Hand-over after the visit to the dive-film group

They want an underwater housing for one full-frame mirrorless camera. Their divers film in the sea to 100 m, in gloves and a mask. They need the rear screen, the viewfinder and the camera's usual controls, including zoom.

**Camera.** It is 130 mm wide, 96 mm high and about 67 mm deep, with a 1/4-20 tripod socket. It must come out for a new battery on a wet boat without tools.

**What it must work with**
- Our existing lens ports: three lugs, 120 mm spigot, 40° twist.
- Our lens gear rings: module 1, 78 mm pitch diameter. Some lenses have no ring and are up to 80 mm across.
- Lamp arms that clamp on 25 mm balls.
- Flash cables that carry light and have 5 mm plugs.
- Accessories with an M16 x 1 thread.

**Targets**
- Size without a port: at most 380 mm wide, 200 mm high and 175 mm deep, to fit their cabin cases.
- Mass without camera and port: at most 3,000 g.
- Lamps at least 270 mm apart, to keep lit particles out of the picture.
- At most 20 N to press a key or push a lever.
- It gets hauled aboard by one hand-hold, by one lamp mount, or by a lanyard clipped to both sides. Allow 200 N for each case.
- The diver must be able to prove the seals before he gets in, and must be warned of a leak during the dive.
- It is rinsed after use but lives in salt.

**Business.** About 300 a year, since each housing suits one camera family. This is a premium product: a flooded camera costs them far more than a dearer housing, so reliability comes before price.

**Maker.** A small precision machine shop. Two people assemble by hand. There is money for a few small tools, but none as large as the case.

The designer's answer:

**What 100 metres does to a box**

At 100 m the water presses with 1.0 MPa. That is about 11 kN on a window large enough for the rear screen and keys, and over 20 kN across the whole back. Every moving control also becomes a small piston that the sea tries to push in. The other load is 200 N from a hand, a lamp or a lanyard.

**Where the case opens**

The camera is 130 mm wide and cannot pass a 120 mm port, so the case must split. I split it across its depth into two shells. The front shell carries the port, the camera and the grips. The rear shell carries the window and most keys.

Polycarbonate shells would not corrode, but the material is about thirty times less stiff than aluminium. For equal stiffness a 7 mm front wall would grow to about 22 mm and weigh 2.6 g/cm² instead of 1.9. A moulding would also need a tool as large as the case. Both shells are therefore milled from 6061 and hard anodised.

**A rear wall to see through**

The window is 15 mm polycarbonate on a ledge that faces outwards, so water seats it. Four inside clips only stop it falling out. A plain disc of 54 mm radius would see 1.26 × 1.0 × (54/15)² = 16 MPa. A hole roughly doubles that, to about 33 MPa, half of the material's 62 MPa yield. At 12 mm the same sum gives about 51 MPa, which is too close.

The viewfinder barrel holds a 56 mm and a −28 mm lens. They halve the image, so that an eye behind a mask can see all of it, which is to be tried.

**Fifteen keys**

A rubber skin over each key is simplest, but 1.0 MPa on an 8 mm disc is 50 N, and the sea would hold every key down. A 3 mm stainless shaft through an O-ring sees only 7.1 N. Its spring has 6.4 working coils of 0.65 mm wire, 4.95 mm across their middle, so its rate is 70,000 × 0.65⁴ / (8 × 4.95³ × 6.4) = 2 N/mm. It is compressed 5.7 mm at rest and holds 11.4 N. After the 2 mm stroke it gives 15.4 N, where a spring of 3.8 N/mm would give 19 N. The camera's key is met after 0.5 mm. Thirteen buttons sit in the window and two in threaded bushes in the shell.

**Eleven shafts, one seal**

Every turning control uses the same brass gland, with a shaft of nearly 6 mm and two 3.5 x 1.5 O-rings. The gap is (6 − 3.5)/2 = 1.25 mm, a squeeze of 17%. The water's 28 N on the shaft is taken outside by an E-clip on a PTFE washer. Levers, knobs and inner arms are held by set screws on flats.

The shutter, focus, playback and lens release levers have return springs and swing 11°. The selector and power switch swing 16° between stops and stay put by O-ring drag. A sprung arm puts a pin behind a port lug, so the port cannot twist off.

**Dials that turn the other way**

The command dials turn about upright axes, but a gloved hand reaches knobs at the sides. A wheel on a side shaft would only scrub across the dial's rim. So a 12-tooth pinion on the shaft drives a 20-tooth crown on an upright spindle, and a rubber tyre on the spindle rolls on the rim. The spindle hangs in a yoke that swings about the shaft, so the gears stay in mesh while a spring follows the camera's play. The mode dial can be driven from above, and a plain rubber wheel does it.

**Zoom, and lenses without a ring**

The zoom gear meshes with the 78 mm ring. Fixed there, it would leave room for only a 76 mm lens. The knob therefore pulls out 8 mm and takes the gear with it, which clears 91 mm. A split acetal collar, 8 mm long and supplied loose in the box, is then to clip round the shaft under the knob and keep the sea from pushing it back. It isn't in the model yet.

**Shutting it by hand**

Screws would need a tool. Two over-centre latches do not. A straight steel hook of this section would have a stiffness near 138 kN/mm, so a hundredth of a millimetre would change its pull by over 1 kN and each latch would need setting. I bow the hook so that it is a spring of about 300 N/mm. Stretched 1.15 mm it pulls 345 N, against an estimated 230 N for its share of the main O-ring. Wear of 0.3 mm costs 90 N and still leaves enough. The pull lies 1.3 mm past the pivot, and a sprung catch stops a snag from opening the lever. The 3 mm O-ring lies in a 2.4 mm groove, and the shells meet metal to metal.

**The camera in the same place each time**

Fifteen rods and several arms must find their keys. The camera is screwed to a tray with a locating pin. The tray slides in a dovetail to a stop, and a quarter-turn catch holds it.

**Proving it dry**

There are two M16 x 1 ports, one on each shoulder. A valve in the right one lets a pump draw a slight vacuum, and the left one is plugged until an accessory needs it. A small board is to watch pressure, with a water comb at the bottom of the rear shell. Either is to flash a lamp above the viewfinder. Two clear sockets pass flash light to the 5 mm plugs.

**Grips, lamps and salt**

One grip shape serves both sides, turned round. That makes 600 a year, enough for a small metal die, so it is cast in A356 with draft from one parting plane, then machined and powder coated. Two M8 screws hold each grip. The 25 mm balls stand on top, 300 mm apart, with lanyard eyes under their bases. Two zinc anodes on bare threads protect the shells where their coating is scratched.

**Making 300 a year**

The shells' main rooms have wide corners for long cutters, and their screw threads are blind. Glands, shafts and balls are turned, as the zoom collar will be. Levers, arms and the tray are milled. Latch levers, hooks and keepers are laser cut and bent. Grip pads and button tips are pressed in small rubber moulds. O-rings, lenses, pins, E-clips and most screws are bought.

**Order of assembly**

1. Front shell: O-ring, top windows, flash sockets, accessory plug, zoom gear, controls and valve, then guide, tray and keepers.
2. Window: buttons and viewfinder.
3. Rear shell: window, bushes, alarm board, controls and latch guards.
4. Close the shells and fit the latches.
5. Add the bottom guard, anodes, grips, pads, eyes and balls, then pressure test.

**Against the brief**

- **Size:** met, at 339 mm wide, 181 mm high over the balls and 155 mm deep, against 380, 200 and 175 mm.
- **Mass:** missed. I estimate 3,400 g, to be weighed. The brass glands, the aluminium tray guide and the dial drives all add to it. At least 400 g must come off, or 148 cm³ of aluminium. The back wall is already pocketed to 7 mm and the grips are hollow. More of that will give only part of it and add milling; the thinner walls are needed against the sea, so the rest is still to be found, first in the brass.
- **100 m:** to be tested. The window's hole edges, at half of yield, are the place to watch. I estimate 150 MPa locally in the front shell, against a yield of 240 MPa.
- **Lamp spacing:** met, at 300 mm against 270 mm.
- **20 N on controls:** to be tested. With 4 N for seal drag and the camera's key, I expect up to 15.4 + 4 = 19.4 N in a button's last 0.5 mm. A spring of 3.8 N/mm would bring that to 23 N. The key should work before that, after about 1 mm, at 11.4 + 2 + 4 = 17.4 N. The 19.4 N is too near the limit to rely on until the seals' drag is measured. The thumb levers should need 7 to 15 N, which is within the limit but heavy for a thumb. All to be tested.
- **Gloves:** to be tested. The pad's keys stand 0.4 mm apart, so a glove may press two; if so, their caps must be narrower.
- **200 N:** to be tested. The ball's stem sees 200 × 27.5 / 60.3 = 91 MPa. The same pull, 140 mm above the grip's arm, twists it where the screw holes leave 7.5 mm: 200 × 140 / (0.29 × 39 × 7.5²) = 44 MPa. Pulled outwards, it bends the same section: 200 × 140 × 6 / (39 × 7.5²) = 77 MPa. A lanyard eye pulled straight up sees 100 × 15 / 13.3 = 113 MPa.
- **No tools:** met by the latches and the tray catch. The camera comes out on its tray, once any lens that is 80 mm wide or has a gear ring has been taken off through the port. That bares the camera to spray until the release arm is moved. Only parting camera and tray takes a coin. The closing force, about 30 N, misses the 20 N for a lever, so the latch levers' arms must be half as long again.
- **80 mm lenses:** missed in part. The lens release's tip stands 40 mm from the lens axis, so an 80 mm lens has no clearance from behind. It fits through the port if it is narrower beside the mount. The release arm must be set further out on its shaft, as far as the camera's button allows. At 100 m the water also pushes the pulled-out zoom knob, and its gear, back in with 28 N. The O-rings' drag can't be relied on to hold that, so the split collar, once drawn, must take it.
- **Ports, balls and 1/4-20:** balls and camera screw met, at 25 mm and 1/4-20. The port mount has the 120 mm bore, three lugs and 40° twist, but its clearances must be worked out from a real port.
- **Gear rings:** met for a ring 21 to 29 mm in front of the camera, if the lens is fitted through the port. The axes stand 54.2 mm apart, against (78 + 30) / 2 = 54 mm. The ring is 80 mm across its teeth, so from behind it has no clearance at the lens release's tip either.
- **Flash plugs:** the sockets are 5 mm too, so their clearance must still be set. The light must come from a trigger on the camera, which is not included. Does the group have one, or should we supply it?
- **M16 x 1 accessories:** met, for one up to 20 mm across. How wide are the group's? With a single port an accessory would displace the vacuum valve, and the seal check with it, so the left shoulder has a second.
- **Seal check and leak warning:** provided in part. The alarm board is only an outline so far, and its circuit, pressure sensor and battery are still to be designed. I estimate that 10 ml wets the comb with the case level, to be tested. Nose down, the warning depends on the loss of vacuum.
- **Salt:** to be tested, above all where brass and stainless meet the aluminium.
- **Cost:** not costed.

**Next**

None of these changes is in the model that follows. All five hold up its release.

1. Find where the 400 g can come off.
2. Design the alarm's electronics.
3. Draw the split zoom collar, then try the release arm further out, with an 80 mm lens and the collar in place.
4. Lengthen the latch levers.
5. Set the clearances of the port mount, from a real port, and of the flash sockets.

design.py (build123d, millimetres) builds the pieces and their assembly, and ends with product, the parts list, where each made piece names the folder of its shop programs. Part 1 of 3:

FILE: design.py
"""Underwater housing for a mirrorless camera, rated to 100 m. The shells meet at y = 0."""
from functools import cache
from math import acos, atan2, copysign, cos, degrees, hypot, pi, radians, sin, tan

from build123d import *


CUT = Mode.SUBTRACT
PITCH, FINE = {3: 0.5, 4: 0.7, 5: 0.8, 8: 1.25}, 1
PRESS = 0.03  # a dowel's hole is reamed so much under size


def roof(x, drop=0):
    """Height of the sloping shoulders."""
    return ROOF_PEAK - drop - abs(x - AXIS_X) * tan(radians(ROOF_SLOPE))


def at_y(y):
    """Sketch plane across the housing; it faces the diver."""
    return Plane.XZ.offset(-y)


def seat(origin, out, x_dir=None):
    return Plane(origin, x_dir=x_dir, z_dir=out)


def polar(r, angle, x=0, y=0):
    return x + r * cos(radians(angle)), y + r * sin(radians(angle))


def bearing(angle):
    """A direction across the housing, as the diver sees it."""
    return cos(radians(angle)), 0, sin(radians(angle))


def on_roof(x, y, rise):
    return seat((x, y, roof(x, -rise)), (copysign(sin(radians(ROOF_SLOPE)), x - AXIS_X), 0, cos(radians(ROOF_SLOPE))), AHEAD)


def side_planes(x, holes):
    """The seats of holes (y, z) in both side faces."""
    return [seat((way * x, y, z), (way, 0, 0)) for way in (1, -1) for y, z in holes]


RIGHT, LEFT, AHEAD, BACK, UP, DOWN = (1, 0, 0), (-1, 0, 0), (0, 1, 0), (0, -1, 0), (0, 0, 1), (0, 0, -1)

# The controls are set out round a camera 130 wide and 96 high: sides at x = -60 and 70, back at y = -18 from z = 35.5 up, keys 0.5 proud,
# front at y = 28, shoulders at z = 101, a finder hump that tapers from x = -29 and 11, hand grip from x = 36 and out to y = 47.5, command dials with
# their rims at y = -19 and 48, mode dial and top display on the shoulders, and a lens release 4 proud beside the mount

# Shells. Outlines are corners (x, z, radius).
AXIS_X, AXIS_Z, FINDER_Z = -9, 79, 108
HALF, BOTTOM, TOP, ROOF_PEAK, ROOF_SLOPE = 92.5, 6.5, 167, 142.5, 6
BACK_Y, BACK_R, HUMP_Y, REAR_FLANGE, FACET_Z, FACET_TILT = -42, 12, -37, 6, 114, 30
REAR_FLOOR, CLIP_FLOOR, LIP_H, CHIN_Y = -28, -35, 3, -39
FRONT_FLANGE, FRONT_FLOOR, FRONT_Y, COLLAR_Y, FRONT_R, REBATE = 6.5, 62, 69, 91, 9, 4
PORT_D, COLLAR_D, LUG_D, LUG_Y, LUG_GAPS = 120, 128, 114, 66, (79, 199, 319)
LUG_ARC, PORT_TWIST = 60, 40  # a port's lugs turn clockwise, as the diver sees it, to the ends of their tracks
SEAL_IN, SEAL_CORD, SEAL_W, SEAL_DEPTH, RIM_W = 3.7, 3, 3.8, 2.4, 7.5
RIM = [(-HALF, BOTTOM, 26), (HALF, BOTTOM, 26), (HALF, roof(HALF), 16), (AXIS_X + 35, roof(AXIS_X + 35), 6.5), (AXIS_X + 30.5, TOP, 19),
       (AXIS_X - 30.5, TOP, 19), (AXIS_X - 35, roof(AXIS_X - 35), 6.5), (-HALF, roof(-HALF), 16)]
REAR_BODY, FRONT_BODY = ([(-x, z, r), (x, z, r), (x, roof(x, drop), 13), (AXIS_X, roof(AXIS_X, drop), 60), (-x, roof(-x, drop), 13)]
                         for x, z, r, drop in [(88, 7.5, 23, 2.5), (87.5, 12.5, 22, 2.2)])
REAR_ROOM = [(-82.5, 16.5, 16), (82.5, 16.5, 16), (82.5, roof(82.5, 7.7), 8), (AXIS_X + 16, roof(AXIS_X + 16, 7.7), 12), (AXIS_X + 16, 155.5, 7),
             (AXIS_X - 16, 155.5, 7), (AXIS_X - 16, 126.5, 8), (-76, 126.5, 6.5), (-76, 101, 7), (-82.5, 94, 7)]
BOSS_H, PLUG_BOSS = 6.5, [(42, roof(42, 7.7), 4.5), (37, 123, 3), (18, 123, 4), (AXIS_X + 16, 141, 12)]  # bosses wall in the two slanted threads
FRONT_ROOM = [(-70, 17, 8), (70, 17, 8), (83, 40, 8), (83, roof(83, 7.7), 8), (AXIS_X, roof(AXIS_X, 7.7), 60), (-83, roof(-83, 7.7), 8), (-83, 40, 8)]
HUMP_ROOM = [(AXIS_X - 24, 138, 6.5), (AXIS_X + 24, 138, 6.5), (AXIS_X + 24, 159, 12), (AXIS_X - 24, 159, 12)]  # the roof runs on under it as a strut
HUMP_FLOOR, HUMP_END, HAUNCH = 60, 68, 3.5
SHOE_W, SHOE_END, LIP_LEAD = 24, 22, (1.6, 0.9)  # the strut leaves room for a flash trigger's plug on the hot shoe
DOME = [(14.8, 0, 2), (22, -5, 2), (22, -14)]
FLOOR_ROOM = [(x, z - HAUNCH * (z > AXIS_Z and x >= AXIS_X), r) for x, z, r in FRONT_ROOM]  # leaves a haunch under the wider shoulder
LEDGES = {"shutter": (71, 98, 90, 140), "lens release": (-90, 49, -69.5, 75)}
SOLE_X, SOLE_W, SOLE_Y = -8.5, 79, (-34, 55)

# Rear window, viewfinder and buttons
OPENING = [(-46.7, 30.3, 10), (8, 26.2, 380), (62.5, 30.3, 13), (62.5, 79, 33), (33.7, 105, 120), (AXIS_X, 131, 20), (-46.7, 108.7, 37)]
WINDOW_Y, WINDOW_T, LEDGE_Y, LEDGE_W, FRAME_Y, FRAME_W = -47, 15, -41.5, 4.8, -46.5, 8
WINDOW_SEAL_Y, WINDOW_CORD, WINDOW_GROOVE_W, WINDOW_GLAND, CLIP_T, CLIP_BITE = -44.3, 2, 2.6, 1.5, 1.5, 1.6
CLIPS = [seat((x, CLIP_FLOOR, z), AHEAD, way) for x, z, way in [(-55, 44, RIGHT), (-55, 80, RIGHT), (71, 44, LEFT), (71, 63, LEFT)]]
FINDER, FINDER_D, FINDER_CORD, EYECUP_THREAD = seat((AXIS_X, WINDOW_Y, FINDER_Z), BACK), 30, 2, 34
FINDER_PINS = [(AXIS_X + dx, 93.5) for dx in (-17.5, 17.5)]
PAD_X, PAD_Z, PAD_PITCH = 49, 60, 8.2
DRAINED = [(-38.5, 97.5), (26, 99), (PAD_X - PAD_PITCH, PAD_Z), (PAD_X + PAD_PITCH, PAD_Z), (43, 37.3), (55, 37.3)]
KEYS = [*DRAINED, (46, 85.5), (45, 75.5), (PAD_X, PAD_Z + PAD_PITCH), (PAD_X, PAD_Z), (PAD_X, PAD_Z - PAD_PITCH), (43, 45.7), (55, 45.7)]
BUTTON_D, STROKE, BUSH_H, CORNER_TILT, DRAIN_DROP = 7.8, 2, 8, 22, 3.7
BUTTON_END, TOP_END, CORNER_END = 26.5, 39, 56.5  # to the camera's back, its left shoulder and the side of its hump
BUTTON_BORE = [(6.2, 7.5), (5, 9.2), (3.05, WINDOW_T + 1)]  # spring and washer, O-ring, shaft
BUTTON_SEAL = 8.35  # the 1.2 cord is squeezed 17 %
SPRING_D, SPRING_WIRE, SPRING_L = 5.2, 0.7, 9
BUTTON_SPRING = (5.6, 0.65, SPRING_L)  # 2 N/mm, softer than the levers' springs
BUSHES = [seat((-41.3, -13, 134.5), UP, BACK), seat((-77, -32, 118.5), (*polar(1, 180 + CORNER_TILT), 0), (*polar(1, 270 + CORNER_TILT), 0))]
SMALL_HOLES = [seat((x, WINDOW_Y, z), BACK) for x, z in FINDER_PINS + [(x, z - DRAIN_DROP) for x, z in DRAINED]]
BUTTONS = [seat((x, WINDOW_Y, z), BACK) for x, z in KEYS] + [p.offset(BUSH_H) for p in BUSHES]
BUTTON_ENDS = [BUTTON_END] * len(KEYS) + [TOP_END, CORNER_END]

# Sealed ports: thread -> pitch, neck, O-ring cord, counterbore and its depth
PORTS = {8: (0.75, 7, 1, 8.6, 1.5), 10: (1, 8.5, 1.5, 11, 2.2), 16: (1, 14.5, 1.5, 17, 2.2), 24: (1, 22.5, 1.5, 25, 2.2)}
LEAD_ANGLE, LEAD_FLARE = 30, 0.6  # a seat's mouth opens by 0.6 cords, wider than its O-ring
FACET = seat((0, BACK_Y, FACET_Z), (0, -cos(radians(FACET_TILT)), sin(radians(FACET_TILT))), RIGHT)
PLUG = seat(FACET.from_local_coords((28, 18.5, -0.5)), FACET.z_dir, RIGHT)
LAMP = seat((AXIS_X, HUMP_Y + 1.5, 147.5), BACK)
VALVE, CAP_THREAD, VALVE_SPRING = on_roof(52, 45, -0.5), 14, (5, 0.3, 15.5)  # in one of the two M16 x 1 ports
ACCESSORY = on_roof(-51, 49, -0.5)  # the other, plugged until it is needed
VALVE_SEAT, VALVE_LIFT, VALVE_PIN = 7, 1.5, seat((10, 0, 3), RIGHT)  # the hole is for a hook spanner
POPPET_CLIP = VALVE_SEAT - VALVE_SPRING[2]
TOP_WINDOWS = [on_roof(-64, 22, 2.2), on_roof(38, 21, -0.5)]  # for the mode dial and the top display
FIBRE_SOCKETS, FIBRE_PLUG, SOCKET_H = [seat((AXIS_X + dx, HUMP_END, 151), AHEAD) for dx in (-11, 11)], (5, 7), 9  # for the 5 mm plugs of strobe fibre cables
TOP_WINDOW_PINS, LAMP_PINS = [seat((x, 0, 2), UP) for x in (-9.5, 9.5)], [seat((x, 0, -7.5), DOWN) for x in (-3, 3)]  # for pin spanners

# Turning controls: the seat of the gland, with x toward the shaft's flats, and a plain shaft's length inside the gland's end
GLAND_D, GLAND_H, GLAND_L, SHAFT_D, SHAFT_OUT, FLAT, HUB_Z, SCREW_Z = 15, 3, 12, 5.95, 10.5, 2, 4.3, 8
THRUST_T, CLIP_Z, LEVER_TOP = 0.25, 3.3, 11  # an E-clip on a PTFE washer takes the 28 N of the water on a shaft
SHAFT_SEALS, SHORT, MEDIUM, LONG = (-1, -7), 9, 30, 44
SHAFT_ROOT, SHAFT_CORD, SHAFT_GROOVE = 3.5, 1.5, 2  # the cord is squeezed 17 %, and not stretched
GLAND_PINS = [seat((x, 0, GLAND_H), UP) for x in (-5.3, 5.3)]  # for a pin spanner
ZOOM_Y, ZOOM_Z, DIAL_Z, DIAL_WALL = 40, 101, 122.5, 10.5
CONTROLS = {
    "focus lever": (seat((94, -9.7, 105.3), RIGHT, AHEAD), SHORT),
    "playback lever": (seat((-85.5, -15, 113), LEFT, AHEAD), MEDIUM),
    "rear dial": (seat((90, -22.5, DIAL_Z), RIGHT, AHEAD), None),
    "selector": (seat((42, -40, 116.3), BACK, bearing(320)), SHORT),
    "shutter": (seat((94, 32, 112), RIGHT, BACK), LONG),
    "lens release": (seat((-94, 45, 62), LEFT, BACK), MEDIUM),
    "front dial": (seat((103, FRONT_FLOOR - DIAL_WALL, DIAL_Z), RIGHT, BACK), None),
    "mode dial": (seat((-95.5, 14.5, 113), LEFT, BACK), MEDIUM),
    "zoom": (seat((-98, ZOOM_Y, ZOOM_Z), LEFT, BACK), None),
    "power switch": (seat((69, FRONT_Y, 70), AHEAD, bearing(70)), SHORT),
    "port lock": (seat((55.5, FRONT_Y, 35.5), AHEAD, UP), SHORT),
}
AT = {name: plane for name, (plane, _) in CONTROLS.items()}
# Sprung levers: which way they turn about the gland's axis, and how deep the arms sit
SPRUNG = {"focus lever": (1, 18), "playback lever": (-1, 26.5), "shutter": (-1, 18, 53), "lens release": (-1, 18, 36.5)}
ROCKED = ("focus lever", "shutter", "lens release")  # their springs stand on ledges; the playback arm's presses on the roof
LEVER_SWING, LEDGE_X, ROCKER_ARM, ROCKER_END, ROCKER_T, SPRING_TOP, HUB_R, ARM_T = 11, -7, 8, 11.5, 7, -3, 6, 6
FINGER, FINGER_L, PLAYBACK_T, PLAYBACK_ROOF, PLAYBACK_HEEL, PLAYBACK_END = (-14.4, -19), 24, 9, 13.5, -13, 13.5
PLAYBACK_SPRING, PLAYBACK_POCKET = seat((8.5, PLAYBACK_ROOF - SPRING_L, 0), AHEAD), 6.5
BUMPERS = {"playback lever": seat((-8.2, -21, 0), RIGHT), "shutter": seat((-13, -8, 0), BACK)}
RELEASE_PIN, RELEASE_L = (10, -13), 10  # its rubber tip reaches the rim of the lens mount
MODE_WHEEL, WHEEL_R = 38.5, 5  # a rubber wheel rolls on top of the mode dial
# A command dial's shaft is geared to an upright spindle. That hangs in a yoke on the shaft, and a spring swings its tyre against the rim of the camera's dial.
# The head of a thread-locked screw through the spring sets where the tyre waits for the camera.
# Dials: the side on which the camera lies, and the tyre's height
DIALS, DIAL_X, DIAL_MODULE, DIAL_TEETH, DIAL_CROWN, DIAL_SWING = {"rear dial": (1, -18.5), "front dial": (-1, -23.5)}, 62, 0.6, 12, 20, 7.3
YOKES = {name: seat((DIAL_X, AT[name].origin.Y, DIAL_Z), RIGHT, AHEAD) for name in DIALS}
YOKE_T, YOKE_FOOT, YOKE_TAIL, YOKE_SPRING, YOKE_PIN, YOKE_PIN_L = 5, -7.3, (-13.5, -7.3), -13, -7.2, 12
YOKE_SEATS = [seat(YOKES[name].from_local_coords((-way * DIAL_WALL, YOKE_SPRING, sum(YOKE_TAIL) / 2)), (0, way, 0)) for name, (way, _) in DIALS.items()]
JOURNAL_D, JOURNAL_L, DIAL_PINION_W, DIAL_NECK, SPINDLE_R, SPINDLE_END, STUD_D, TYRE_ROOT, TYRE_CORD = 3, 14, 2.4, 5.5, 4.2, -25.3, 4, 6.5, 2
STUD_L = YOKE_FOOT - SPINDLE_END + 0.05
# Switches: the bearings of the arm and of the fork that straddles its stop pin, and which way they turn
SWITCHES = {"selector": (295, 220, 1), "power switch": (295, 220, 1), "port lock": (270, 90, -1)}
SWITCH_SWING, SWITCH_Z, SWITCH_ARM, STOP_R, STOP_D = 16, -17.5, 26, 9.5, 4
LOCK_SPRING, LOCK_LEDGE = seat((-SPRING_L, -7.2, 0), RIGHT), 14.5  # the spring stands on a ledge and keeps the port locked
THUMB_FACE, THUMB_TILT, THUMB_Z, THUMB_OUT, SELECTOR_TOP, SELECTOR_TAB = (-18, -9), 20, 8, 14, 12, 60
SMALL_KNOBS = ("front dial", "mode dial", "port lock")
KNOBS = {"dial": (27.3, 9.7, 14), "zoom": (33, 9.2, 12), "small": (19, 8, 8)}  # diameter, length, flutes
GEAR_X, GEAR_Y, GEAR_W, GEAR_TEETH, CROWN_TEETH, PINION_TEETH, CROWN_FACE, PIVOT_L = -58.5, ZOOM_Y + 9, 7.8, 30, 24, 14, 1.6, 8.1  # module 1
PINION_W, PINION_HUB, PINION_ANGLE, CROWN_ANGLE, GEAR_PLAY, BRACKET_T = 4, 6, 25, 30, 0.1, 5
PINION_TIP, PINION_PLAY, CROWN_PITCH, CROWN_TIP, CROWN_ROOT = 0.8, 0.2, 2, 2.4, 0.3  # in modules; short crown tips let a tooth enter smoothly
PINION_HUB_R = 5.7  # clear of the hob
PINION_DEPTH, GEAR_DEPTH = GEAR_X - CROWN_TEETH / 2 - AT["zoom"].origin.X, GEAR_X - AT["zoom"].origin.X
# The zoom gear rides in a yoke on its shaft, and is pulled aside with the knob for a wide lens. A third O-ring behind the gland is the detent
ZOOM_PULL, ZOOM_SEALS, ZOOM_DETENT, ZOOM_YOKE_W, PIVOT_HEAD = 8, (-6.5, -9.5), -12.4, 8, 9
ZOOM_CLIP = GEAR_DEPTH + ZOOM_YOKE_W / 2 + 0.1
BRACKET_HOLES = [polar(r, a, AXIS_X, AXIS_Z) for r, a in ((63, 138), (64, 177))]

# Latches, in their own frame: x out from the shell's side
LATCH_Z, LATCH_T, LEVER_W, LEVER_H, LEVER_END, HOOK_W, CATCH_W, GUARD_IN, GUARD_OUT, WEB = 62, 1.2, 28.4, 10.5, -41, 25.4, 18, 16.4, 21, 2
PIVOT, HOOK_PIN, KEEPER_PIN, CATCH_PIN = (6.3, -5.5), (5.4, -15.5), (3.85, 20), (6.6, -27)  # the hook's pull lies 1.3 inside the pivot
LEVER_BACK, LEVER_SIDES, TAIL_START, TAIL_END, CATCH_SLOT = -22.5, -36.4, -37.6, 1.2, (-30.55, -25.55)
CURL, NOSE, HOOK_R, KEEPER_H, KEEPER_Y, CATCH_SPRING, LATCH_SWING, HOOK_SWING, CATCH_SWING = 270, 150, 1.6, 7.6, (2.5, 25.5), 3.7, 90, 99, 20
KEEPER_W, KEEPER_HOLE, GUARD_SCREWS, KEEPER_SCREWS = 31, 3.2, [(-10.3, z) for z in (-8, 0, 8)], [(12, z) for z in (-6.5, 0, 6.5)]
HOOK_T, HOOK_BOW, HOOK_FREE = 1, [(9.7, -7), (9, 12)], 6
LEVER_NOSE = PIVOT[1] + PIVOT[0] - WEB
LEVER_EAR = [(WEB, LEVER_BACK), (WEB, LEVER_NOSE, 4.2), (LEVER_H - 0.3, LEVER_NOSE, 1), (LEVER_H - 0.3, LEVER_BACK + 1.5, 1), (LEVER_H - 2 * LATCH_T, LEVER_BACK + 1.5), (LEVER_H - 2 * LATCH_T, LEVER_BACK)]
HOOK_LEGS = [Vector(b) - Vector(a) for a, b in zip([HOOK_PIN, *HOOK_BOW], [*HOOK_BOW, KEEPER_PIN])]
HOOK_BENDS, HOOK_START = [a.get_angle(b) for a, b in zip(HOOK_LEGS, HOOK_LEGS[1:])] + [NOSE], degrees(atan2(HOOK_LEGS[0].Y, HOOK_LEGS[0].X)) - 90 - CURL
LATCHES = [Pos(HALF, 0, LATCH_Z), Pos(-HALF, 0, LATCH_Z) * Rot(0, 180, 0)]

# Grips. Rows are (z, inner x, outer x, half depth, fullness).
GRIP_X, GRIP_Y, GRIP_TOP, ARM_TOP, ARM_FOOT, ARM_HALF, DRAFT, STOCK = 95, 22, 133.5, 34, 9, 19.5, 2, 1.5
HANDLE = [(33, 115, 147, 15, 2.5), (37, 125.5, 149.5, 13.5, 2.4), (42, 130.5, 151.5, 13, 2.3), (50, 132, 153.5, 12.5, 2.3), (60, 130, 155, 13, 2.3),
          (70, 131.5, 156.5, 13.5, 2.3), (80, 132.5, 157.5, 13.5, 2.3), (90, 135, 158.5, 13, 2.3), (100, 138, 159.5, 13, 2.3), (109, 139, 159.5, 12.5, 2.4),
          (115, 138.5, 160, 12, 2.5), (120, 135, 163.5, 12.5, 2.8), (124, 130.5, 167.5, 13, 3.4), (127.5, 128, 169.5, 13, 4)]
BOLT_Y, BOLT_Z, BOLT_SEAT, DIMPLES = 10.5, 19.5, 104, [(141.5, 122.5, 8.5), (151.5, 120, 9), (160.5, 122, 7)]
OUTER_PAD, INNER_PAD = (149, 48, 119, 12), (143.5, 91, 121, 12)  # floor, lower end, upper end, width
GRIP_HOLLOW, GRIP_DRAIN = (136, 50.5, 87, 9.5), seat((136, 0, 54), RIGHT)  # the hollow floods and drains
BALL_X, BALL_D, BALL_Z, BALL_SCREW, BASE_L, BASE_W, BASE_T, STEM_D, STEM_ROOT = 150, 25, 34, 13.5, 39, 20, 4.5, 8.5, 2  # standard 25 mm lighting-arm ball
EYE_T, EYE_KNEE, EYE_ANGLE, EYE_L, EYE_HOLE = 2, -21.5, 50, 24, 13
BALL_SCREWS = [seat((BALL_X + x, 0, GRIP_TOP), UP) for x in (-BALL_SCREW, BALL_SCREW)], 5, 6.5
GRIPS = [Pos(0, GRIP_Y, 0), Pos(0, GRIP_Y, 0) * Rot(0, 0, 180)]

# Tray, about the lens axis
GUIDE_Z, GUIDE_TOP, GUIDE_NOSE, DOVETAIL_Z, DOVETAIL_HALF = 17, 27, 40, 23, 13
EAR_X, EAR_Y, EAR_Z, EAR_T, EAR_W = 32.5, 22, 22, 5, 8  # the guide's ears are screwed to two ribs, under the camera
TRAY_Y, TRAY_END, TRAY_TOP, FENCE_TOP, TRAY_CATCH_Z, CAMERA_SCREW_Y, CAMERA_PIN_Y = -15, 34, 32.5, 35.5, 29, 6, 20
TRIPOD = (6.35, 1.27)  # 1/4-20 UNC
TRAY_PADS, SIDE_STOP_HOLES = [(-15.5, 7), (15.5, 7)], [(-24, 31.3), (-17, 31.3)]
TRAY_STOP, DOVETAIL_PLAY, GUIDE_END, TRAY_LEAD = 3, 0.08, -26, (3.5, 6)  # the guide's mouth and the tray's nose taper by 3.5 in 6
TRAY_SCREWS = [([seat((0, TRAY_Y, TRAY_CATCH_Z), BACK)], 3, 4.5), ([seat((x, TRAY_END, z), AHEAD) for x, z in SIDE_STOP_HOLES], 3, 4)]
TRAY = Pos(AXIS_X, 0, 0)

SOLE_SCREWS = [seat((SOLE_X + dx, y, BOTTOM), DOWN) for dx in (-30, 30) for y in (10, 33)]
ANODES = [seat((AXIS_X, -16, BOTTOM + 2.5), DOWN), seat((SOLE_X, 22, BOTTOM), DOWN)]
BOARD, BOARD_FOOT = seat((-69, REAR_FLOOR + 0.5, 56), AHEAD, LEFT), -39.2  # its water comb reaches the lowest floor of the housing
BOARD_EDGE = [(-12, 30, 2), (-12, BOARD_FOOT, 1), (12, BOARD_FOOT, 15.5), (12, 30, 2)]
BOARD_HOLES, LAMP_PADS = [(6.5, 25.5), (0, -18.5)], [(-9.3, 26.6), (-9.3, 23)]
WIRE_CLIPS = [seat((-51, REAR_FLOOR, z), AHEAD, RIGHT) for z in (97, 113)]

# Holes in the shells. Ports are (seat, thread, its depth, drilled depth), screws (seats, thread, length in the metal)
REAR_CONTROLS, FRONT_CONTROLS = list(CONTROLS)[:4], list(CONTROLS)[4:]
REAR_PORTS = [(AT["focus lever"], 10, 14, 16), (AT["playback lever"], 10, 12.5, 14.5), (AT["rear dial"], 10, 14, 26), (AT["selector"], 10, 14, 16),
              (LAMP, 10, 10, 12), (PLUG, 10, 15, 17), (BUSHES[0], 8, 9.5, 14), (BUSHES[1], 8, 8.5, 23)]

FRONT_PORTS = [*[(AT[name], 10, 15, 17) for name in ("shutter", "lens release", "mode dial")], (AT["front dial"], 10, 14, 39), (AT["zoom"], 10, 14, 18),
               *[(plane, 10, 10.5, 12.5) for plane in (AT["power switch"], AT["port lock"], *FIBRE_SOCKETS)],
               (VALVE, 16, 10.5, 12.5), (ACCESSORY, 16, 10.5, 12.5), (TOP_WINDOWS[0], 24, 12, 16), (TOP_WINDOWS[1], 24, 9.5, 11.5)]
GUARD_SEATS = side_planes(HALF, [(y, LATCH_Z + z) for y, z in GUARD_SCREWS])
KEEPER_SEATS = side_planes(HALF, [(y, LATCH_Z + z) for y, z in KEEPER_SCREWS])
GRIP_SEATS = side_planes(GRIP_X, [(GRIP_Y + y, BOLT_Z) for y in (-BOLT_Y, BOLT_Y)])
BOARD_SEATS = [seat(BOARD.from_local_coords((x, y, -0.5)), AHEAD) for x, y in BOARD_HOLES]
FLOOR_SEATS = [seat((AXIS_X + dx, EAR_Y, EAR_Z), BACK) for dx in (-EAR_X, EAR_X)] + [seat((x, FRONT_FLOOR, z), BACK) for x, z in BRACKET_HOLES]
REAR_SCREWS, REAR_FLOOR_SCREWS = [(GUARD_SEATS, 3, 6), (ANODES[:1], 3, 3.5)], [(CLIPS, 3, 3.5), (YOKE_SEATS[:1], 3, 4), (BOARD_SEATS, 3, 5.9)]
FRONT_SCREWS, FRONT_FLOOR_SCREWS = [(KEEPER_SEATS, 3, 4.8), (GRIP_SEATS, 8, 11), (SOLE_SCREWS, 4, 5.5), (ANODES[1:], 3, 3.5)], [(FLOOR_SEATS, 3, 3.5), (YOKE_SEATS[1:], 3, 4)]
SPRING_POCKET, STOP_HOLE = (SPRING_D + 0.3, SPRING_L + LEDGE_X - SPRING_TOP), [(STOP_D - PRESS, 4.1), (STOP_D - 0.2, 4.7)]
LOCK_NOTCH = polar(SWITCH_ARM, 180 + SWITCH_SWING / 2, AT["port lock"].origin.X, AT["port lock"].origin.Z)


def outline(corners):
    """A face through corners (x, y) or (x, y, radius)."""
    with BuildSketch() as sketch:
        Polygon(*[c[:2] for c in corners], align=None)
        for c in (c for c in corners if len(c) > 2):
            fillet(sketch.vertices().sort_by_distance((*c[:2], 0))[0], c[2])
    face = sketch.face()
    return face if face.normal_at().Z > 0 else -face


def grown(corners, by):
    return Face(outline(corners).outer_wire().offset_2d(by))


def panel(x0, y0, x1, y1, r=0):
    return outline([(*c, r) if r else c for c in ((x0, y0), (x1, y0), (x1, y1), (x0, y1))])


def prism(plane, face, depth, mode=Mode.ADD):
    """Extrudes a face along the plane's normal."""
    return extrude(plane * face, depth, dir=plane.z_dir, mode=mode)


def turned(corners, planes=Plane.XY, mode=Mode.ADD):
    """Revolves corners (radius, height) about the normal of a plane, or of each in a list."""
    body = revolve(Plane.XZ * outline(corners), mode=Mode.PRIVATE)
    add([plane * body for plane in (planes if isinstance(planes, list) else [planes])], mode=mode)


def bore(plane, *steps, above=0, point=False):
    """A stepped hole (diameter, depth) under the plane, which may end in a drill's point."""
    starts = [-above] + [depth for _, depth in steps]
    wall = [(d / 2, -z) for (d, depth), start in zip(steps, starts) for z in (start, depth)]
    turned([(0, above), *wall, (0, wall[-1][1] - point * wall[-1][0] * tan(radians(20)))], plane, CUT)


def tapped(plane, d, screw):
    """A blind thread for a screw that goes in so far."""
    bore(plane, (d, screw + 1.6 * PITCH[d]), (d - PITCH[d], screw + 3.2 * PITCH[d]), point=True)


def lead_in(plane, d, cord):
    """The cone that eases an O-ring into a bore."""
    r = (d + LEAD_FLARE * cord) / 2
    turned([(0, 0), (r, 0), (r - 1, -1 / tan(radians(LEAD_ANGLE))), (0, -1 / tan(radians(LEAD_ANGLE)))], plane, CUT)


def port(plane, d, thread, through):
    pitch, _, cord, wide, deep = PORTS[d]
    bore(plane, (wide, deep), (d, thread), (d - pitch, through), above=1, point=True)
    lead_in(plane, wide, cord)


def spigot(d, length):
    """The neck and thread under the head of a piece that screws into a port."""
    _, neck, _, _, deep = PORTS[d]
    return [(d / 2 - 0.6, -length), (d / 2, 0.6 - length), (d / 2, -deep), (neck / 2, -deep), (neck / 2, 0)]


def ledge(plane, room, block, radius, depth):
    """Fills a block (x0, z0, x1, z1) of a room; the cutter's radius stays in its corners."""
    whole = outline(room)
    free = (whole - panel(*block, 2)).face()
    free = free.fillet_2d(radius, [v for v in free.vertices() if whole.outer_wire().distance_to(v) < 0.01 and panel(*block).distance_to(v) < 0.01])
    prism(plane, whole - free, depth)


def spring_seat(name):
    """The pocket in the ledge under a rocker."""
    hand, depth = SPRUNG[name][:2]
    return seat(AT[name].from_local_coords((LEDGE_X, hand * ROCKER_ARM, -depth)), AT[name].x_dir)


def stop_seat(name):
    """Where a switch's stop pin enters the wall."""
    _, fork, way = SWITCHES[name]
    at = polar(STOP_R, fork + way * SWITCH_SWING / 2)
    return seat(AT[name].from_local_coords((*at, -12 if name == "selector" else FRONT_FLOOR - FRONT_Y)), -AT[name].z_dir)


@cache
def rear_blank():
    """The rear shell before drilling."""
    with BuildPart() as frame:
        prism(at_y(BACK_Y + 0.2), grown(OPENING, FRAME_W + 8), -1)
        prism(at_y(BACK_Y + 0.2), grown(OPENING, FRAME_W), BACK_Y + 0.2 - FRAME_Y)
        fillet(frame.faces().filter_by(Axis.Y).sort_by(Axis.Y)[1].inner_wires()[0].edges(), 4)
        fillet(frame.faces().sort_by(Axis.Y)[0].edges(), 0.6)
        prism(at_y(BACK_Y + 1), grown(OPENING, FRAME_W + 8), BACK_Y + 20)
        prism(at_y(0), grown(OPENING, FRAME_W + 3), 60, Mode.INTERSECT)
    with BuildPart() as hump:
        prism(at_y(-1), outline([(AXIS_X - 25, 118), (AXIS_X + 25, 118), (AXIS_X + 19, TOP), (AXIS_X - 19, TOP)]), -1 - HUMP_Y)
        prism(Plane.YZ.offset(-50), outline([(HUMP_Y, 100), (0, 100), (0, TOP - 1), (-REAR_FLANGE, TOP - 1), (HUMP_Y, 158, 3)]), 100, Mode.INTERSECT)
    with BuildPart() as latch_boss:
        for z0, z1, y in [(-GUARD_OUT, -13, -35), (-9, 9, -29), (13, GUARD_OUT, -35)]:
            prism(at_y(-1), panel(-HALF, LATCH_Z + z0, HALF, LATCH_Z + z1), -1 - y)
        fillet(latch_boss.edges().filter_by(Axis.X).filter_by_position(Axis.Y, -40, -20), 2.5)
        prism(at_y(-1), panel(-HALF, LATCH_Z - GUARD_OUT, HALF, LATCH_Z + GUARD_OUT), 21)
    with BuildPart() as chin:
        prism(at_y(-1), panel(SOLE_X - SOLE_W / 2, BOTTOM, SOLE_X + SOLE_W / 2, 25), -1 - CHIN_Y)
        fillet(chin.edges().filter_by(Axis.Z).group_by(Axis.Y)[0], 10)
        fillet(chin.faces().sort_by(Axis.Z)[0].edges().filter_by_position(Axis.Y, -50, -2), 0.9)
        prism(at_y(CHIN_Y), outline([(SOLE_X - 30, 9.3, 1.6), (SOLE_X + 30, 9.3, 1.6), (SOLE_X + 21.5, 15, 7), (SOLE_X - 21.5, 15, 7)]), -0.5, CUT)
    with BuildPart() as lip:
        prism(at_y(0), grown(RIM, -RIM_W - 0.1), -LIP_H)
        end = lip.faces().sort_by(Axis.Y)[-1]
        chamfer(end.edges(), *LIP_LEAD[::-1], reference=end)
        split(bisect_by=Plane.XY.offset(122), keep=Keep.BOTTOM)
    with BuildPart() as shell:
        prism(at_y(0), outline(REAR_BODY), -BACK_Y)
        fillet(shell.faces().sort_by(Axis.Y)[0].edges(), BACK_R)
        prism(at_y(-1), outline([(0, 120), (41, 120), (38, 139.3, 4), (0, 139.3)]), 32)
        prism(FACET, panel(-100, -20, 100, 60), 40, CUT)
        add([hump.part, frame.part])
        turned([(0, 0), (8.25, 0), (8.25, -10), (0, -10)], AT["selector"])
        prism(Plane.YZ.offset(-100), outline([(-50, 18.2), (BACK_Y, 18.2), (-25, BOTTOM), (-50, BOTTOM)]), 200, CUT)
        prism(at_y(0), outline(RIM), REAR_FLANGE)
        add([chin.part, latch_boss.part])
        turned([(0, 0), (9.3, 0, 1), (9.3, -14), (6, -30), (0, -30)], AT["rear dial"])
        prism(AT["focus lever"], outline([(8.5, -7.5), (8.5, 7.5), (-7.5, 7.5, 7.4), (-7.5, -7.5, 7.4)]), -10)
        add(lip.part)
        prism(at_y(REAR_FLOOR), outline(REAR_ROOM), REAR_FLOOR - LIP_H, CUT)
        for pocket in [(-63, 21, 78, 87), (-78, 42.5, -40, 76.5), (40, 70, 67, 100)]:
            prism(at_y(REAR_FLOOR), panel(*pocket, 6.5), REAR_FLOOR - CLIP_FLOOR, CUT)
        prism(at_y(REAR_FLOOR), panel(48.5, 90, 70.5, DIAL_Z - 2, 4.5), REAR_FLOOR - YOKE_SEATS[0].origin.Y, CUT)
        ledge(at_y(REAR_FLOOR), REAR_ROOM, (71, 92, 90, 140), 4.5, REAR_FLOOR - spring_seat("focus lever").origin.Y)
        ledge(at_y(REAR_FLOOR), REAR_ROOM, (-90, 110, -69, 140), 4.5, -BOSS_H)
        prism(at_y(REAR_FLOOR), outline(REAR_ROOM) - outline(REAR_ROOM[:3] + PLUG_BOSS + REAR_ROOM[4:]), -BOSS_H)
        prism(at_y(REAR_FLOOR), outline(OPENING), 20, CUT)
        prism(at_y(LEDGE_Y), grown(OPENING, LEDGE_W), 10, CUT)
        fillet(shell.faces().sort_by(Axis.Y)[0].inner_wires()[0].edges(), 0.7)  # leads the O-ring in
        for plane, r, way in [(BUSHES[0], 6, 1), (BUSHES[1], 6, 1), (AT["playback lever"], 8.2, -1)]:
            prism(plane, outline([(-r * way, -r, r - 0.1), (25 * way, -r), (25 * way, r), (-r * way, r, r - 0.1)]), 20, CUT)
        for plane, d in [(LAMP, 21), (PLUG, 16.5), (AT["selector"], 16.5)]:
            bore(plane, (d, 0), above=20)
        bore(ANODES[0], (13, 0), above=5)
    return shell.part


@cache
def front_blank():
    """The front shell before drilling."""
    with BuildPart() as hump:
        prism(at_y(1), panel(AXIS_X - 29, 110, AXIS_X + 29, TOP - 4, 16), -FRONT_Y)
        prism(Plane.YZ.offset(-50), outline([(0, 100), (HUMP_END, 100), (HUMP_END, TOP - 7, 3), (HUMP_END - 8, TOP + 1), (0, TOP + 1)]), 100, Mode.INTERSECT)
    with BuildPart() as dome:  # it runs back to the joint
        revolve(Plane.YZ * outline([(0, 0), *DOME, (0, DOME[-1][1])]), -Axis.Z, 180)
        extrude(dome.faces().sort_by(Axis.X)[0], TOP_WINDOWS[0].origin.Y)
    with BuildPart() as shell:
        prism(at_y(0), outline(FRONT_BODY), -FRONT_Y)
        fillet(shell.faces().sort_by(Axis.Y)[-1].edges(), FRONT_R)
        prism(at_y(0), outline(RIM), -FRONT_FLANGE)
        add(hump.part)
        axis = seat((AXIS_X, 0, AXIS_Z), AHEAD)
        turned([(0, 50), (COLLAR_D / 2, 50), (COLLAR_D / 2, COLLAR_Y, 2), (0, COLLAR_Y)], axis)
        prism(Plane.XY.offset(BOTTOM), outline([(SOLE_X - 36, 1), (SOLE_X + 36, 1), (SOLE_X + 36, 40, 6), (SOLE_X - 36, 40, 6)]), 8)
        prism(Plane.YZ.offset(-GRIP_X), panel(GRIP_Y - ARM_HALF, ARM_FOOT + 0.3, GRIP_Y + ARM_HALF, ARM_TOP + 2, 2), 2 * GRIP_X)
        prism(Plane.YZ.offset(-HALF), panel(1, LATCH_Z - 17, 27, LATCH_Z + 17, 4), 2 * HALF)
        add(TOP_WINDOWS[0] * dome.part)
        turned([(0, 0), (10.5, 0), (10.5, -4), (0, -4)], ACCESSORY)
        prism(TOP_WINDOWS[1], outline([(36, -26, 11), (36, 20), (-17, 20), (-17, -26)]), -4)
        for name in ("shutter", "lens release"):
            turned([(0, 0), (8.5, 0), (8.5, -10), (0, -10)], AT[name])
        turned([(0, 0), (8, 0), (8, -30), (0, -30)], AT["front dial"])
        prism(AT["mode dial"], outline([(12, -8), (12, 8), (-8, 8, 7.9), (-8, -8, 7.9)]), -14)
        turned([(8.25, 0), (8.25, GLAND_H), (14, GLAND_H), (14, -15), (0, -15), (0, 0)], AT["zoom"])
        prism(at_y(0), grown(RIM, -RIM_W), -REBATE, CUT)
        prism(at_y(0), grown(RIM, SEAL_W / 2 - SEAL_IN) - grown(RIM, -SEAL_W / 2 - SEAL_IN), -SEAL_DEPTH, CUT)
        prism(at_y(0), outline(FRONT_ROOM), HAUNCH - FRONT_FLOOR, CUT)
        prism(at_y(0), outline(FLOOR_ROOM), -FRONT_FLOOR, CUT)
        prism(at_y(0), outline(HUMP_ROOM), -HUMP_FLOOR, CUT)
        prism(at_y(0), panel(AXIS_X - SHOE_W / 2, 130, AXIS_X + SHOE_W / 2, 140), -SHOE_END, CUT)
        lock = AT["port lock"].from_local_coords(LOCK_SPRING.origin)
        ledge(at_y(FRONT_FLOOR), FRONT_ROOM, (lock.X - 6, 0, 90, lock.Z), 6.5, LOCK_LEDGE)
        for x in (AXIS_X - EAR_X, AXIS_X + EAR_X):
            ledge(at_y(FRONT_FLOOR), FRONT_ROOM, (x - EAR_W / 2, 0, x + EAR_W / 2, EAR_Z + EAR_W / 2), 6.5, FRONT_FLOOR - EAR_Y)
        for name, block in LEDGES.items():
            ledge(at_y(FRONT_FLOOR), FRONT_ROOM, block, 6.5, FRONT_FLOOR - spring_seat(name).origin.Y)
        ledge(at_y(FRONT_FLOOR), FLOOR_ROOM, LEDGES["shutter"], 6.5, HAUNCH)
        with BuildSketch(at_y(FRONT_FLOOR)):  # three-lug bayonet for the lens port
            with Locations((AXIS_X, AXIS_Z)):
                Circle(LUG_D / 2)
                for gap in LUG_GAPS:
                    SlotArc(Edge.make_circle(PORT_D / 2 - 4.5, start_angle=gap - LUG_ARC / 2, end_angle=gap + LUG_ARC / 2), 9)
        extrude(amount=FRONT_FLOOR - COLLAR_Y, mode=CUT)
        with BuildSketch(at_y(FRONT_FLOOR)):  # the lugs' tracks
            with Locations((AXIS_X, AXIS_Z)):
                for gap in LUG_GAPS:
                    SlotArc(Edge.make_circle(PORT_D / 2 - 6.5, start_angle=gap - PORT_TWIST - LUG_ARC / 2 + 4, end_angle=gap), 13)
        extrude(amount=FRONT_FLOOR - LUG_Y, mode=CUT)
        turned([(0, FRONT_Y + 1), (PORT_D / 2, FRONT_Y + 1), (PORT_D / 2, COLLAR_Y - 2), (PORT_D / 2 + 1, COLLAR_Y), (0, COLLAR_Y)], axis, CUT)
        bore(seat((LOCK_NOTCH[0], FRONT_FLOOR, LOCK_NOTCH[1]), BACK), (13, LUG_Y - FRONT_FLOOR))
    return shell.part


def drilled(blank, ports, screws, controls):
    with BuildPart() as shell:
        add(blank)
        for hole in ports:
            port(*hole)
        for hole in screws:
            tapped(*hole)
        bore([spring_seat(name) for name in ROCKED if name in controls], SPRING_POCKET)
        bore([stop_seat(name) for name in SWITCHES if name in controls], *STOP_HOLE, point=True)
    return shell.part


def make_rear_shell():
    return drilled(rear_blank(), REAR_PORTS, REAR_SCREWS + REAR_FLOOR_SCREWS, REAR_CONTROLS)


def make_front_shell():
    return drilled(front_blank(), FRONT_PORTS, FRONT_SCREWS + FRONT_FLOOR_SCREWS, FRONT_CONTROLS)


def make_rear_window():
    with BuildPart() as window:
        prism(at_y(LEDGE_Y), grown(OPENING, LEDGE_W - 0.2), LEDGE_Y - WINDOW_Y)
        prism(at_y(LEDGE_Y), grown(OPENING, -0.3), LEDGE_Y - WINDOW_Y - WINDOW_T)
        prism(at_y(WINDOW_SEAL_Y + WINDOW_GROOVE_W / 2), grown(OPENING, 9) - grown(OPENING, LEDGE_W - WINDOW_GLAND), WINDOW_GROOVE_W, CUT)
        for clip in CLIPS:
            prism(clip.offset(-0.2), Pos(-2.7 + CLIP_BITE, 0) * Face(Wire.make_circle(11.5)), CLIP_T + 0.25, CUT)
        bore(FINDER, (FINDER_D, WINDOW_T))
        lead_in(FINDER, FINDER_D, FINDER_CORD)
        bore(BUTTONS[:len(KEYS)], *BUTTON_BORE)
        bore(SMALL_HOLES, (2.5, 3))
    return window.part


def make_window_clip():
    with BuildPart() as clip:
        with BuildSketch():
            add(panel(-4.5, -4.5, 8.3 + CLIP_BITE, 4.5, 2))
            Circle(3.4 / 2, mode=CUT)
        extrude(amount=CLIP_T)
    return clip.part

def make_finder_barrel():
    r, cup = FINDER_D / 2, EYECUP_THREAD / 2
    with BuildPart() as barrel:
        turned([(10, 7), (10, -17), (11.05, -17), (11.05, -21), (r - 0.6, -21), (r, -20.4), (r, -16), (r - 0.8, -16), (r - 0.8, -14), (r - 0.05, -14),
                (r - 0.05, -6.6), (r - 1.6, -6.6), (r - 1.6, -4), (r - 0.05, -4), (r - 0.05, 0), (20.3, 0), (20.3, 2.5), (19.8, 3), (cup - 0.8, 3), (cup - 0.8, 5), (cup, 5),
                (cup, 10.4), (cup - 0.6, 11), (13.7, 11), (13.7, 8.8), (12.55, 8.8), (12.55, 7)])  # M30 x 1 and M34 x 1
    return barrel.part


def make_eyecup():
    r = EYECUP_THREAD / 2
    with BuildPart() as cup:
        turned([(r, 3.1), (19.5, 3.1), (19.5, 17, 2), (14.5, 17), (12.5, 15.5), (12.5, 13), (10.2, 13), (10.2, 11), (r + 0.2, 11), (r + 0.2, 9), (r, 9)])
    return cup.part


def make_finder_nut():
    with BuildPart() as nut:
        turned([(FINDER_D / 2, 0), (17.5, 0), (18, 0.5), (18, 5), (17.5, 5.5), (FINDER_D / 2, 5.5)])
    return nut.part

def make_button(end):
    groove = -WINDOW_T
    with BuildPart() as button:
        turned([(0, -end), (1.2, -end), (1.5, 0.6 - end), (1.5, groove - 0.65), (1.15, groove - 0.65), (1.15, groove), (1.5, groove), (1.5, STROKE),
                (BUTTON_D / 2, STROKE), (BUTTON_D / 2, STROKE + 3.5, 0.7), (2.9, STROKE + 3.5), (2.9, STROKE + 3), (0, STROKE + 3)])
    return button.part


def make_glow_disc():
    with BuildPart() as disc:
        Cylinder(2.8, 0.5, align=(Align.CENTER, Align.CENTER, Align.MIN))
    return disc.part


def make_selector_disc():
    with BuildPart() as disc:
        Cylinder(4.8, 0.5, align=(Align.CENTER, Align.CENTER, Align.MIN))
    return disc.part


def make_button_tip():
    with BuildPart() as tip:
        turned([(0, -1.5), (2.4, -1.5, 1), (2.5, 3.5), (1.4, 3.5), (1.4, 0), (0, 0)])
    return tip.part


def make_button_bush():
    with BuildPart() as bush:
        turned([(0, BUSH_H - WINDOW_T), *spigot(8, WINDOW_T - BUSH_H), (5.25, 0), (5.25, BUSH_H - 0.4), (4.85, BUSH_H), (0, BUSH_H)])
        bore(Plane.XY.offset(BUSH_H), *BUTTON_BORE)
        with Locations((0, 5.5, BUSH_H), (0, -5.5, BUSH_H)):
            Box(12, 2, 8, mode=CUT)
    return bush.part


def coil(d, wire, length):
    with BuildPart() as spring:
        turned([(d / 2 - wire, 0), (d / 2, 0), (d / 2, length), (d / 2 - wire, length)])
    return spring.part


def make_return_spring():
    return coil(SPRING_D, SPRING_WIRE, SPRING_L)


def make_button_spring():
    return coil(*BUTTON_SPRING)


def make_valve_spring():
    return coil(*VALVE_SPRING)


def make_gland():
    with BuildPart() as gland:
        turned([(3, -GLAND_L + 0.6), (3.3, -GLAND_L), *spigot(10, GLAND_L), (GLAND_D / 2 - 0.4, 0), (GLAND_D / 2, 0.4), (GLAND_D / 2, GLAND_H - 0.4), (GLAND_D / 2 - 0.4, GLAND_H), (3, GLAND_H)])
        bore(GLAND_PINS, (1.5, 1.6), point=True)
    return gland.part


def control_shaft(inside, seals=SHAFT_SEALS, flat=None):
    """inside: its corners from the inner end to the gland; flat: where a hub's set screw bears."""
    r, root, half = SHAFT_D / 2, SHAFT_ROOT / 2, SHAFT_GROOVE / 2
    grooves = [c for z in sorted(seals) for c in ((r, z - half), (root, z - half), (root, z + half), (r, z + half))]
    with BuildPart() as shaft:
        turned([*inside, *grooves, (r, CLIP_Z), (2.5, CLIP_Z), (2.5, CLIP_Z + 0.75), (r, CLIP_Z + 0.75), (r, SHAFT_OUT - 0.4), (r - 0.4, SHAFT_OUT), (0, SHAFT_OUT)])
        for z0, z1 in [(SCREW_Z - 1.7, SHAFT_OUT)] + [flat] * bool(flat):
            prism(Plane.XY.offset(z0), panel(FLAT, -4, 5, 4), z1 - z0, CUT)
    return shaft.part


def make_shaft(inside):
    r, collar, end = SHAFT_D / 2, -GLAND_L - 0.1, -GLAND_L - inside
    return control_shaft([(0, end), (r - 0.4, end), (r, end + 0.4), (r, collar - 1.9), (4, collar - 1.9), (4, collar), (r, collar)], flat=(end, collar - 2.4))


def make_zoom_shaft():
    """Its collar ends the pull and places the pinion."""
    r, collar, pinion, clip = SHAFT_D / 2, -GLAND_L - ZOOM_PULL, PINION_W / 2 - PINION_DEPTH, -ZOOM_CLIP
    corners = [(0, clip - 2.2), (r - 0.4, clip - 2.2), (r, clip - 1.8), (r, clip - 0.75), (2.5, clip - 0.75), (2.5, clip), (r, clip), (r, pinion), (4, pinion), (4, collar), (r, collar)]
    return control_shaft(corners, (*ZOOM_SEALS, ZOOM_DETENT), (pinion - PINION_W - PINION_HUB + 0.5, pinion - PINION_W - 0.5))


def dial_pinion(name):
    """Where the teeth begin on a dial's shaft."""
    return DIAL_X + (DIAL_MODULE * DIAL_CROWN - DIAL_PINION_W) / 2 - AT[name].origin.X


def make_dial_shaft(name):
    """The pinion is cut on the shaft, and passes through the gland's port."""
    r, neck, collar, start = JOURNAL_D / 2 - 0.02, DIAL_NECK / 2, -GLAND_L - 0.1, dial_pinion(name)
    end = start - JOURNAL_L
    with BuildPart() as shaft:
        add(control_shaft([(0, end), (r - 0.3, end), (r, end + 0.5), (r, start), (neck, start), (neck, collar - 1.2), (4.3, collar - 1.2), (4.3, collar), (SHAFT_D / 2, collar)]))
        prism(Plane.XY.offset(start), teeth(DIAL_TEETH, PINION_PLAY, PINION_TIP, DIAL_MODULE), DIAL_PINION_W)
    return shaft.part


def shaft_hole(top, set_screw):
    """The hole for a control shaft, and the M3 thread for the screw on its flat."""
    bore(seat((0, 0, top - 20), DOWN), (6, 20))
    bore(seat((20, 0, set_screw), RIGHT), (3, 18))


def make_knob(kind):
    d, length, flutes = KNOBS[kind]
    with BuildPart() as knob:
        turned([(0, HUB_Z), (d / 2, HUB_Z, 0.8), (d / 2, HUB_Z + length, 1.5), (0, HUB_Z + length)])
        with PolarLocations(d / 2 + 1.2, flutes, 180 / flutes):
            Cylinder(2.6, 40, mode=CUT)
        shaft_hole(SHAFT_OUT + 0.3, SCREW_Z)
    return knob.part


def thumb_seat(hand):
    return seat((THUMB_FACE[0], hand * THUMB_FACE[1], THUMB_Z), (*polar(1, 180 - hand * THUMB_TILT), 0))


def make_thumb_lever(hand):
    upper, lower = (polar(r, 90 - THUMB_TILT, *THUMB_FACE) for r in (5, -7))
    paddle = [(x, hand * y, *r) for x, y, *r in [(*upper, 2), (*lower, 2), (-13, -15, 2), (-10, -6, 2)]]
    with BuildPart() as lever:
        with BuildSketch(Plane.XY.offset(HUB_Z)):
            Circle(7)
            add(outline([*paddle[:3], (3.5, -6 * hand), (-3.5, 6 * hand)]))
        extrude(amount=LEVER_TOP - HUB_Z)
        prism(Plane.XY.offset(HUB_Z), outline(paddle), THUMB_OUT - HUB_Z)
        fillet(lever.faces().sort_by(Axis.Z)[-1].edges(), 1.8)
        shaft_hole(LEVER_TOP, SCREW_Z)
    return lever.part


def make_shutter_lever():  # behind the dial
    trigger = [(-4, 11, 2), (-3, 18, 8), (2, 26, 1.8), (-4, 26.5, 3), (-9.5, 19, 8), (-9.5, 9, 2)]
    with BuildPart() as lever:
        with BuildSketch(Plane.XY.offset(HUB_Z)):
            Circle(7)
            add(outline([(-6.5, -2.5), (4, 5.5), (-3, 13, 4), (-3, 18), (-9, 18), (-9.5, 9)]))
        extrude(amount=LEVER_TOP - HUB_Z)
        prism(Plane.XY.offset(HUB_Z), outline(trigger), 14)
        fillet(lever.faces().sort_by(Axis.Z)[-1].edges(), 1.5)
        shaft_hole(LEVER_TOP, SCREW_Z)
    return lever.part


def make_selector_lever():
    with BuildPart() as lever:
        turned([(0, HUB_Z), (7.75, HUB_Z), (7.75, 5.7), (6.5, 5.7), (6.5, SELECTOR_TOP, 0.8), (0, SELECTOR_TOP)])
        tab = Plane.XY.rotated((0, 0, SELECTOR_TAB))
        prism(tab.offset(HUB_Z), outline([(5.2, -3.7), (13.5, -3.7, 1.5), (13.5, 3.7, 1.5), (5.2, 3.7)]), SELECTOR_TOP + 1 - HUB_Z)
        for y in (-1.3, 1.3):
            prism(tab.offset(SELECTOR_TOP + 1), panel(4, y - 0.55, 15, y + 0.55), -0.6, CUT)
        shaft_hole(SHAFT_OUT + 0.3, SCREW_Z)
    return lever.part


def make_rocker(finger=False):
    """The focus lever's has a tail, with a pin that reaches behind the camera."""
    wing = (LEDGE_X + ROCKER_END * sin(radians(LEVER_SWING))) / cos(radians(LEVER_SWING))
    x, y = FINGER
    tail = [(-2, y - 3, 5), (x - 3, y - 3, 2.9), (x - 3, y + 3, 2.9), (-3.5, y + 3, 2), (-3.5, -10.5, 1.6)] if finger else [(-2, -10.5, 2)]
    with BuildPart() as rocker:
        with BuildSketch():
            Circle(HUB_R)
            add(outline([(wing, 0), (wing, ROCKER_END), (0.5, ROCKER_END, 2), (3.5, 4), (3.5, -4), *tail, (LEDGE_X, -10.5, 1.5), (LEDGE_X, -6.5, 1.5)]))
        extrude(amount=ROCKER_T / 2, both=True)
        bore(seat((SPRING_TOP, ROCKER_ARM, 0), LEFT), (SPRING_POCKET[0], 0), above=3)
        if finger:
            bore(seat((x, y, ROCKER_T / 2), UP), (3 - PRESS, ROCKER_T))
        shaft_hole(10, 0)
    return rocker.part


def key_arm(corners, t=ARM_T):
    with BuildPart() as arm:
        with BuildSketch():
            Circle(HUB_R)
            add(outline(corners))
        extrude(amount=t / 2, both=True)
        shaft_hole(10, 0)
    return arm.part


def make_shutter_arm():
    x, y, _ = BUMPERS["shutter"].origin
    return key_arm([(0, 5.5), (x - 3.5, y + 4.5, 2), (x - 3.5, y, 0.8), (x + 5, y, 1), (-2, -3)])


def make_release_arm():
    x, y = RELEASE_PIN
    with BuildPart() as arm:
        with BuildSketch():
            Circle(HUB_R)
            add(Rot(0, 0, degrees(atan2(y, x))) * panel(0, -3.5, hypot(x, y) + 3.5, 3.5, 3.4))
            with Locations(RELEASE_PIN):
                Circle((3 - PRESS) / 2, mode=CUT)
        extrude(amount=ARM_T / 2, both=True)
        shaft_hole(10, 0)
    return arm.part


def make_playback_arm():
    """Its heel rests on the floor, and its toe meets the roof."""
    x, y, _ = BUMPERS["playback lever"].origin
    toe = (PLAYBACK_ROOF - PLAYBACK_END * sin(radians(LEVER_SWING))) / cos(radians(LEVER_SWING))
    with BuildPart() as arm:
        add(key_arm([(4, 2.6), (PLAYBACK_END, 2.6, 1), (PLAYBACK_END, toe), (3.5, toe, 1.5), (-5, 1), (PLAYBACK_HEEL, -11, 4), (PLAYBACK_HEEL, y - 3.5, 1.5), (x, y - 3.5, 0.8),
                     (x, -12, 4), (0, -4)], PLAYBACK_T))
        bore(PLAYBACK_SPRING, (PLAYBACK_POCKET, 0), above=SPRING_L)
    return arm.part


def make_switch_arm(lock=False):
    """Its slot takes the tab of the camera's switch; the port lock's carries a pin and a spring."""
    angle, fork, _ = SWITCHES["port lock" if lock else "selector"]
    gap, end = STOP_D / 2 + STOP_R * sin(radians(SWITCH_SWING / 2)), SWITCH_ARM + 4 * lock
    with BuildPart() as arm:
        with BuildSketch():
            Circle(HUB_R)
            add(Rot(0, 0, angle) * outline([(0, -4), (end, -4, 3.9 if lock else 1), (end, 4, 3.9 if lock else 1), (0, 4)]))
            add(Rot(0, 0, angle) * (Pos(SWITCH_ARM, 0) * Face(Wire.make_circle(2 - PRESS / 2)) if lock else panel(end - 6, -1.75, end + 5, 1.75, 1.6)), mode=CUT)
            add(Rot(0, 0, fork) * outline([(0, -gap - 2.4), (STOP_R + 2, -gap - 2.4, 0.8), (STOP_R + 2, gap + 2.4, 0.8), (0, gap + 2.4)]))
            add(Rot(0, 0, fork) * panel(STOP_R - 2.8, -gap, STOP_R + 6, gap, 1.6), mode=CUT)
        extrude(amount=(ROCKER_T if lock else ARM_T) / 2, both=True)
        if lock:
            bore(LOCK_SPRING, (SPRING_POCKET[0], 0), above=SPRING_L)
        shaft_hole(10, 0)
    return arm.part
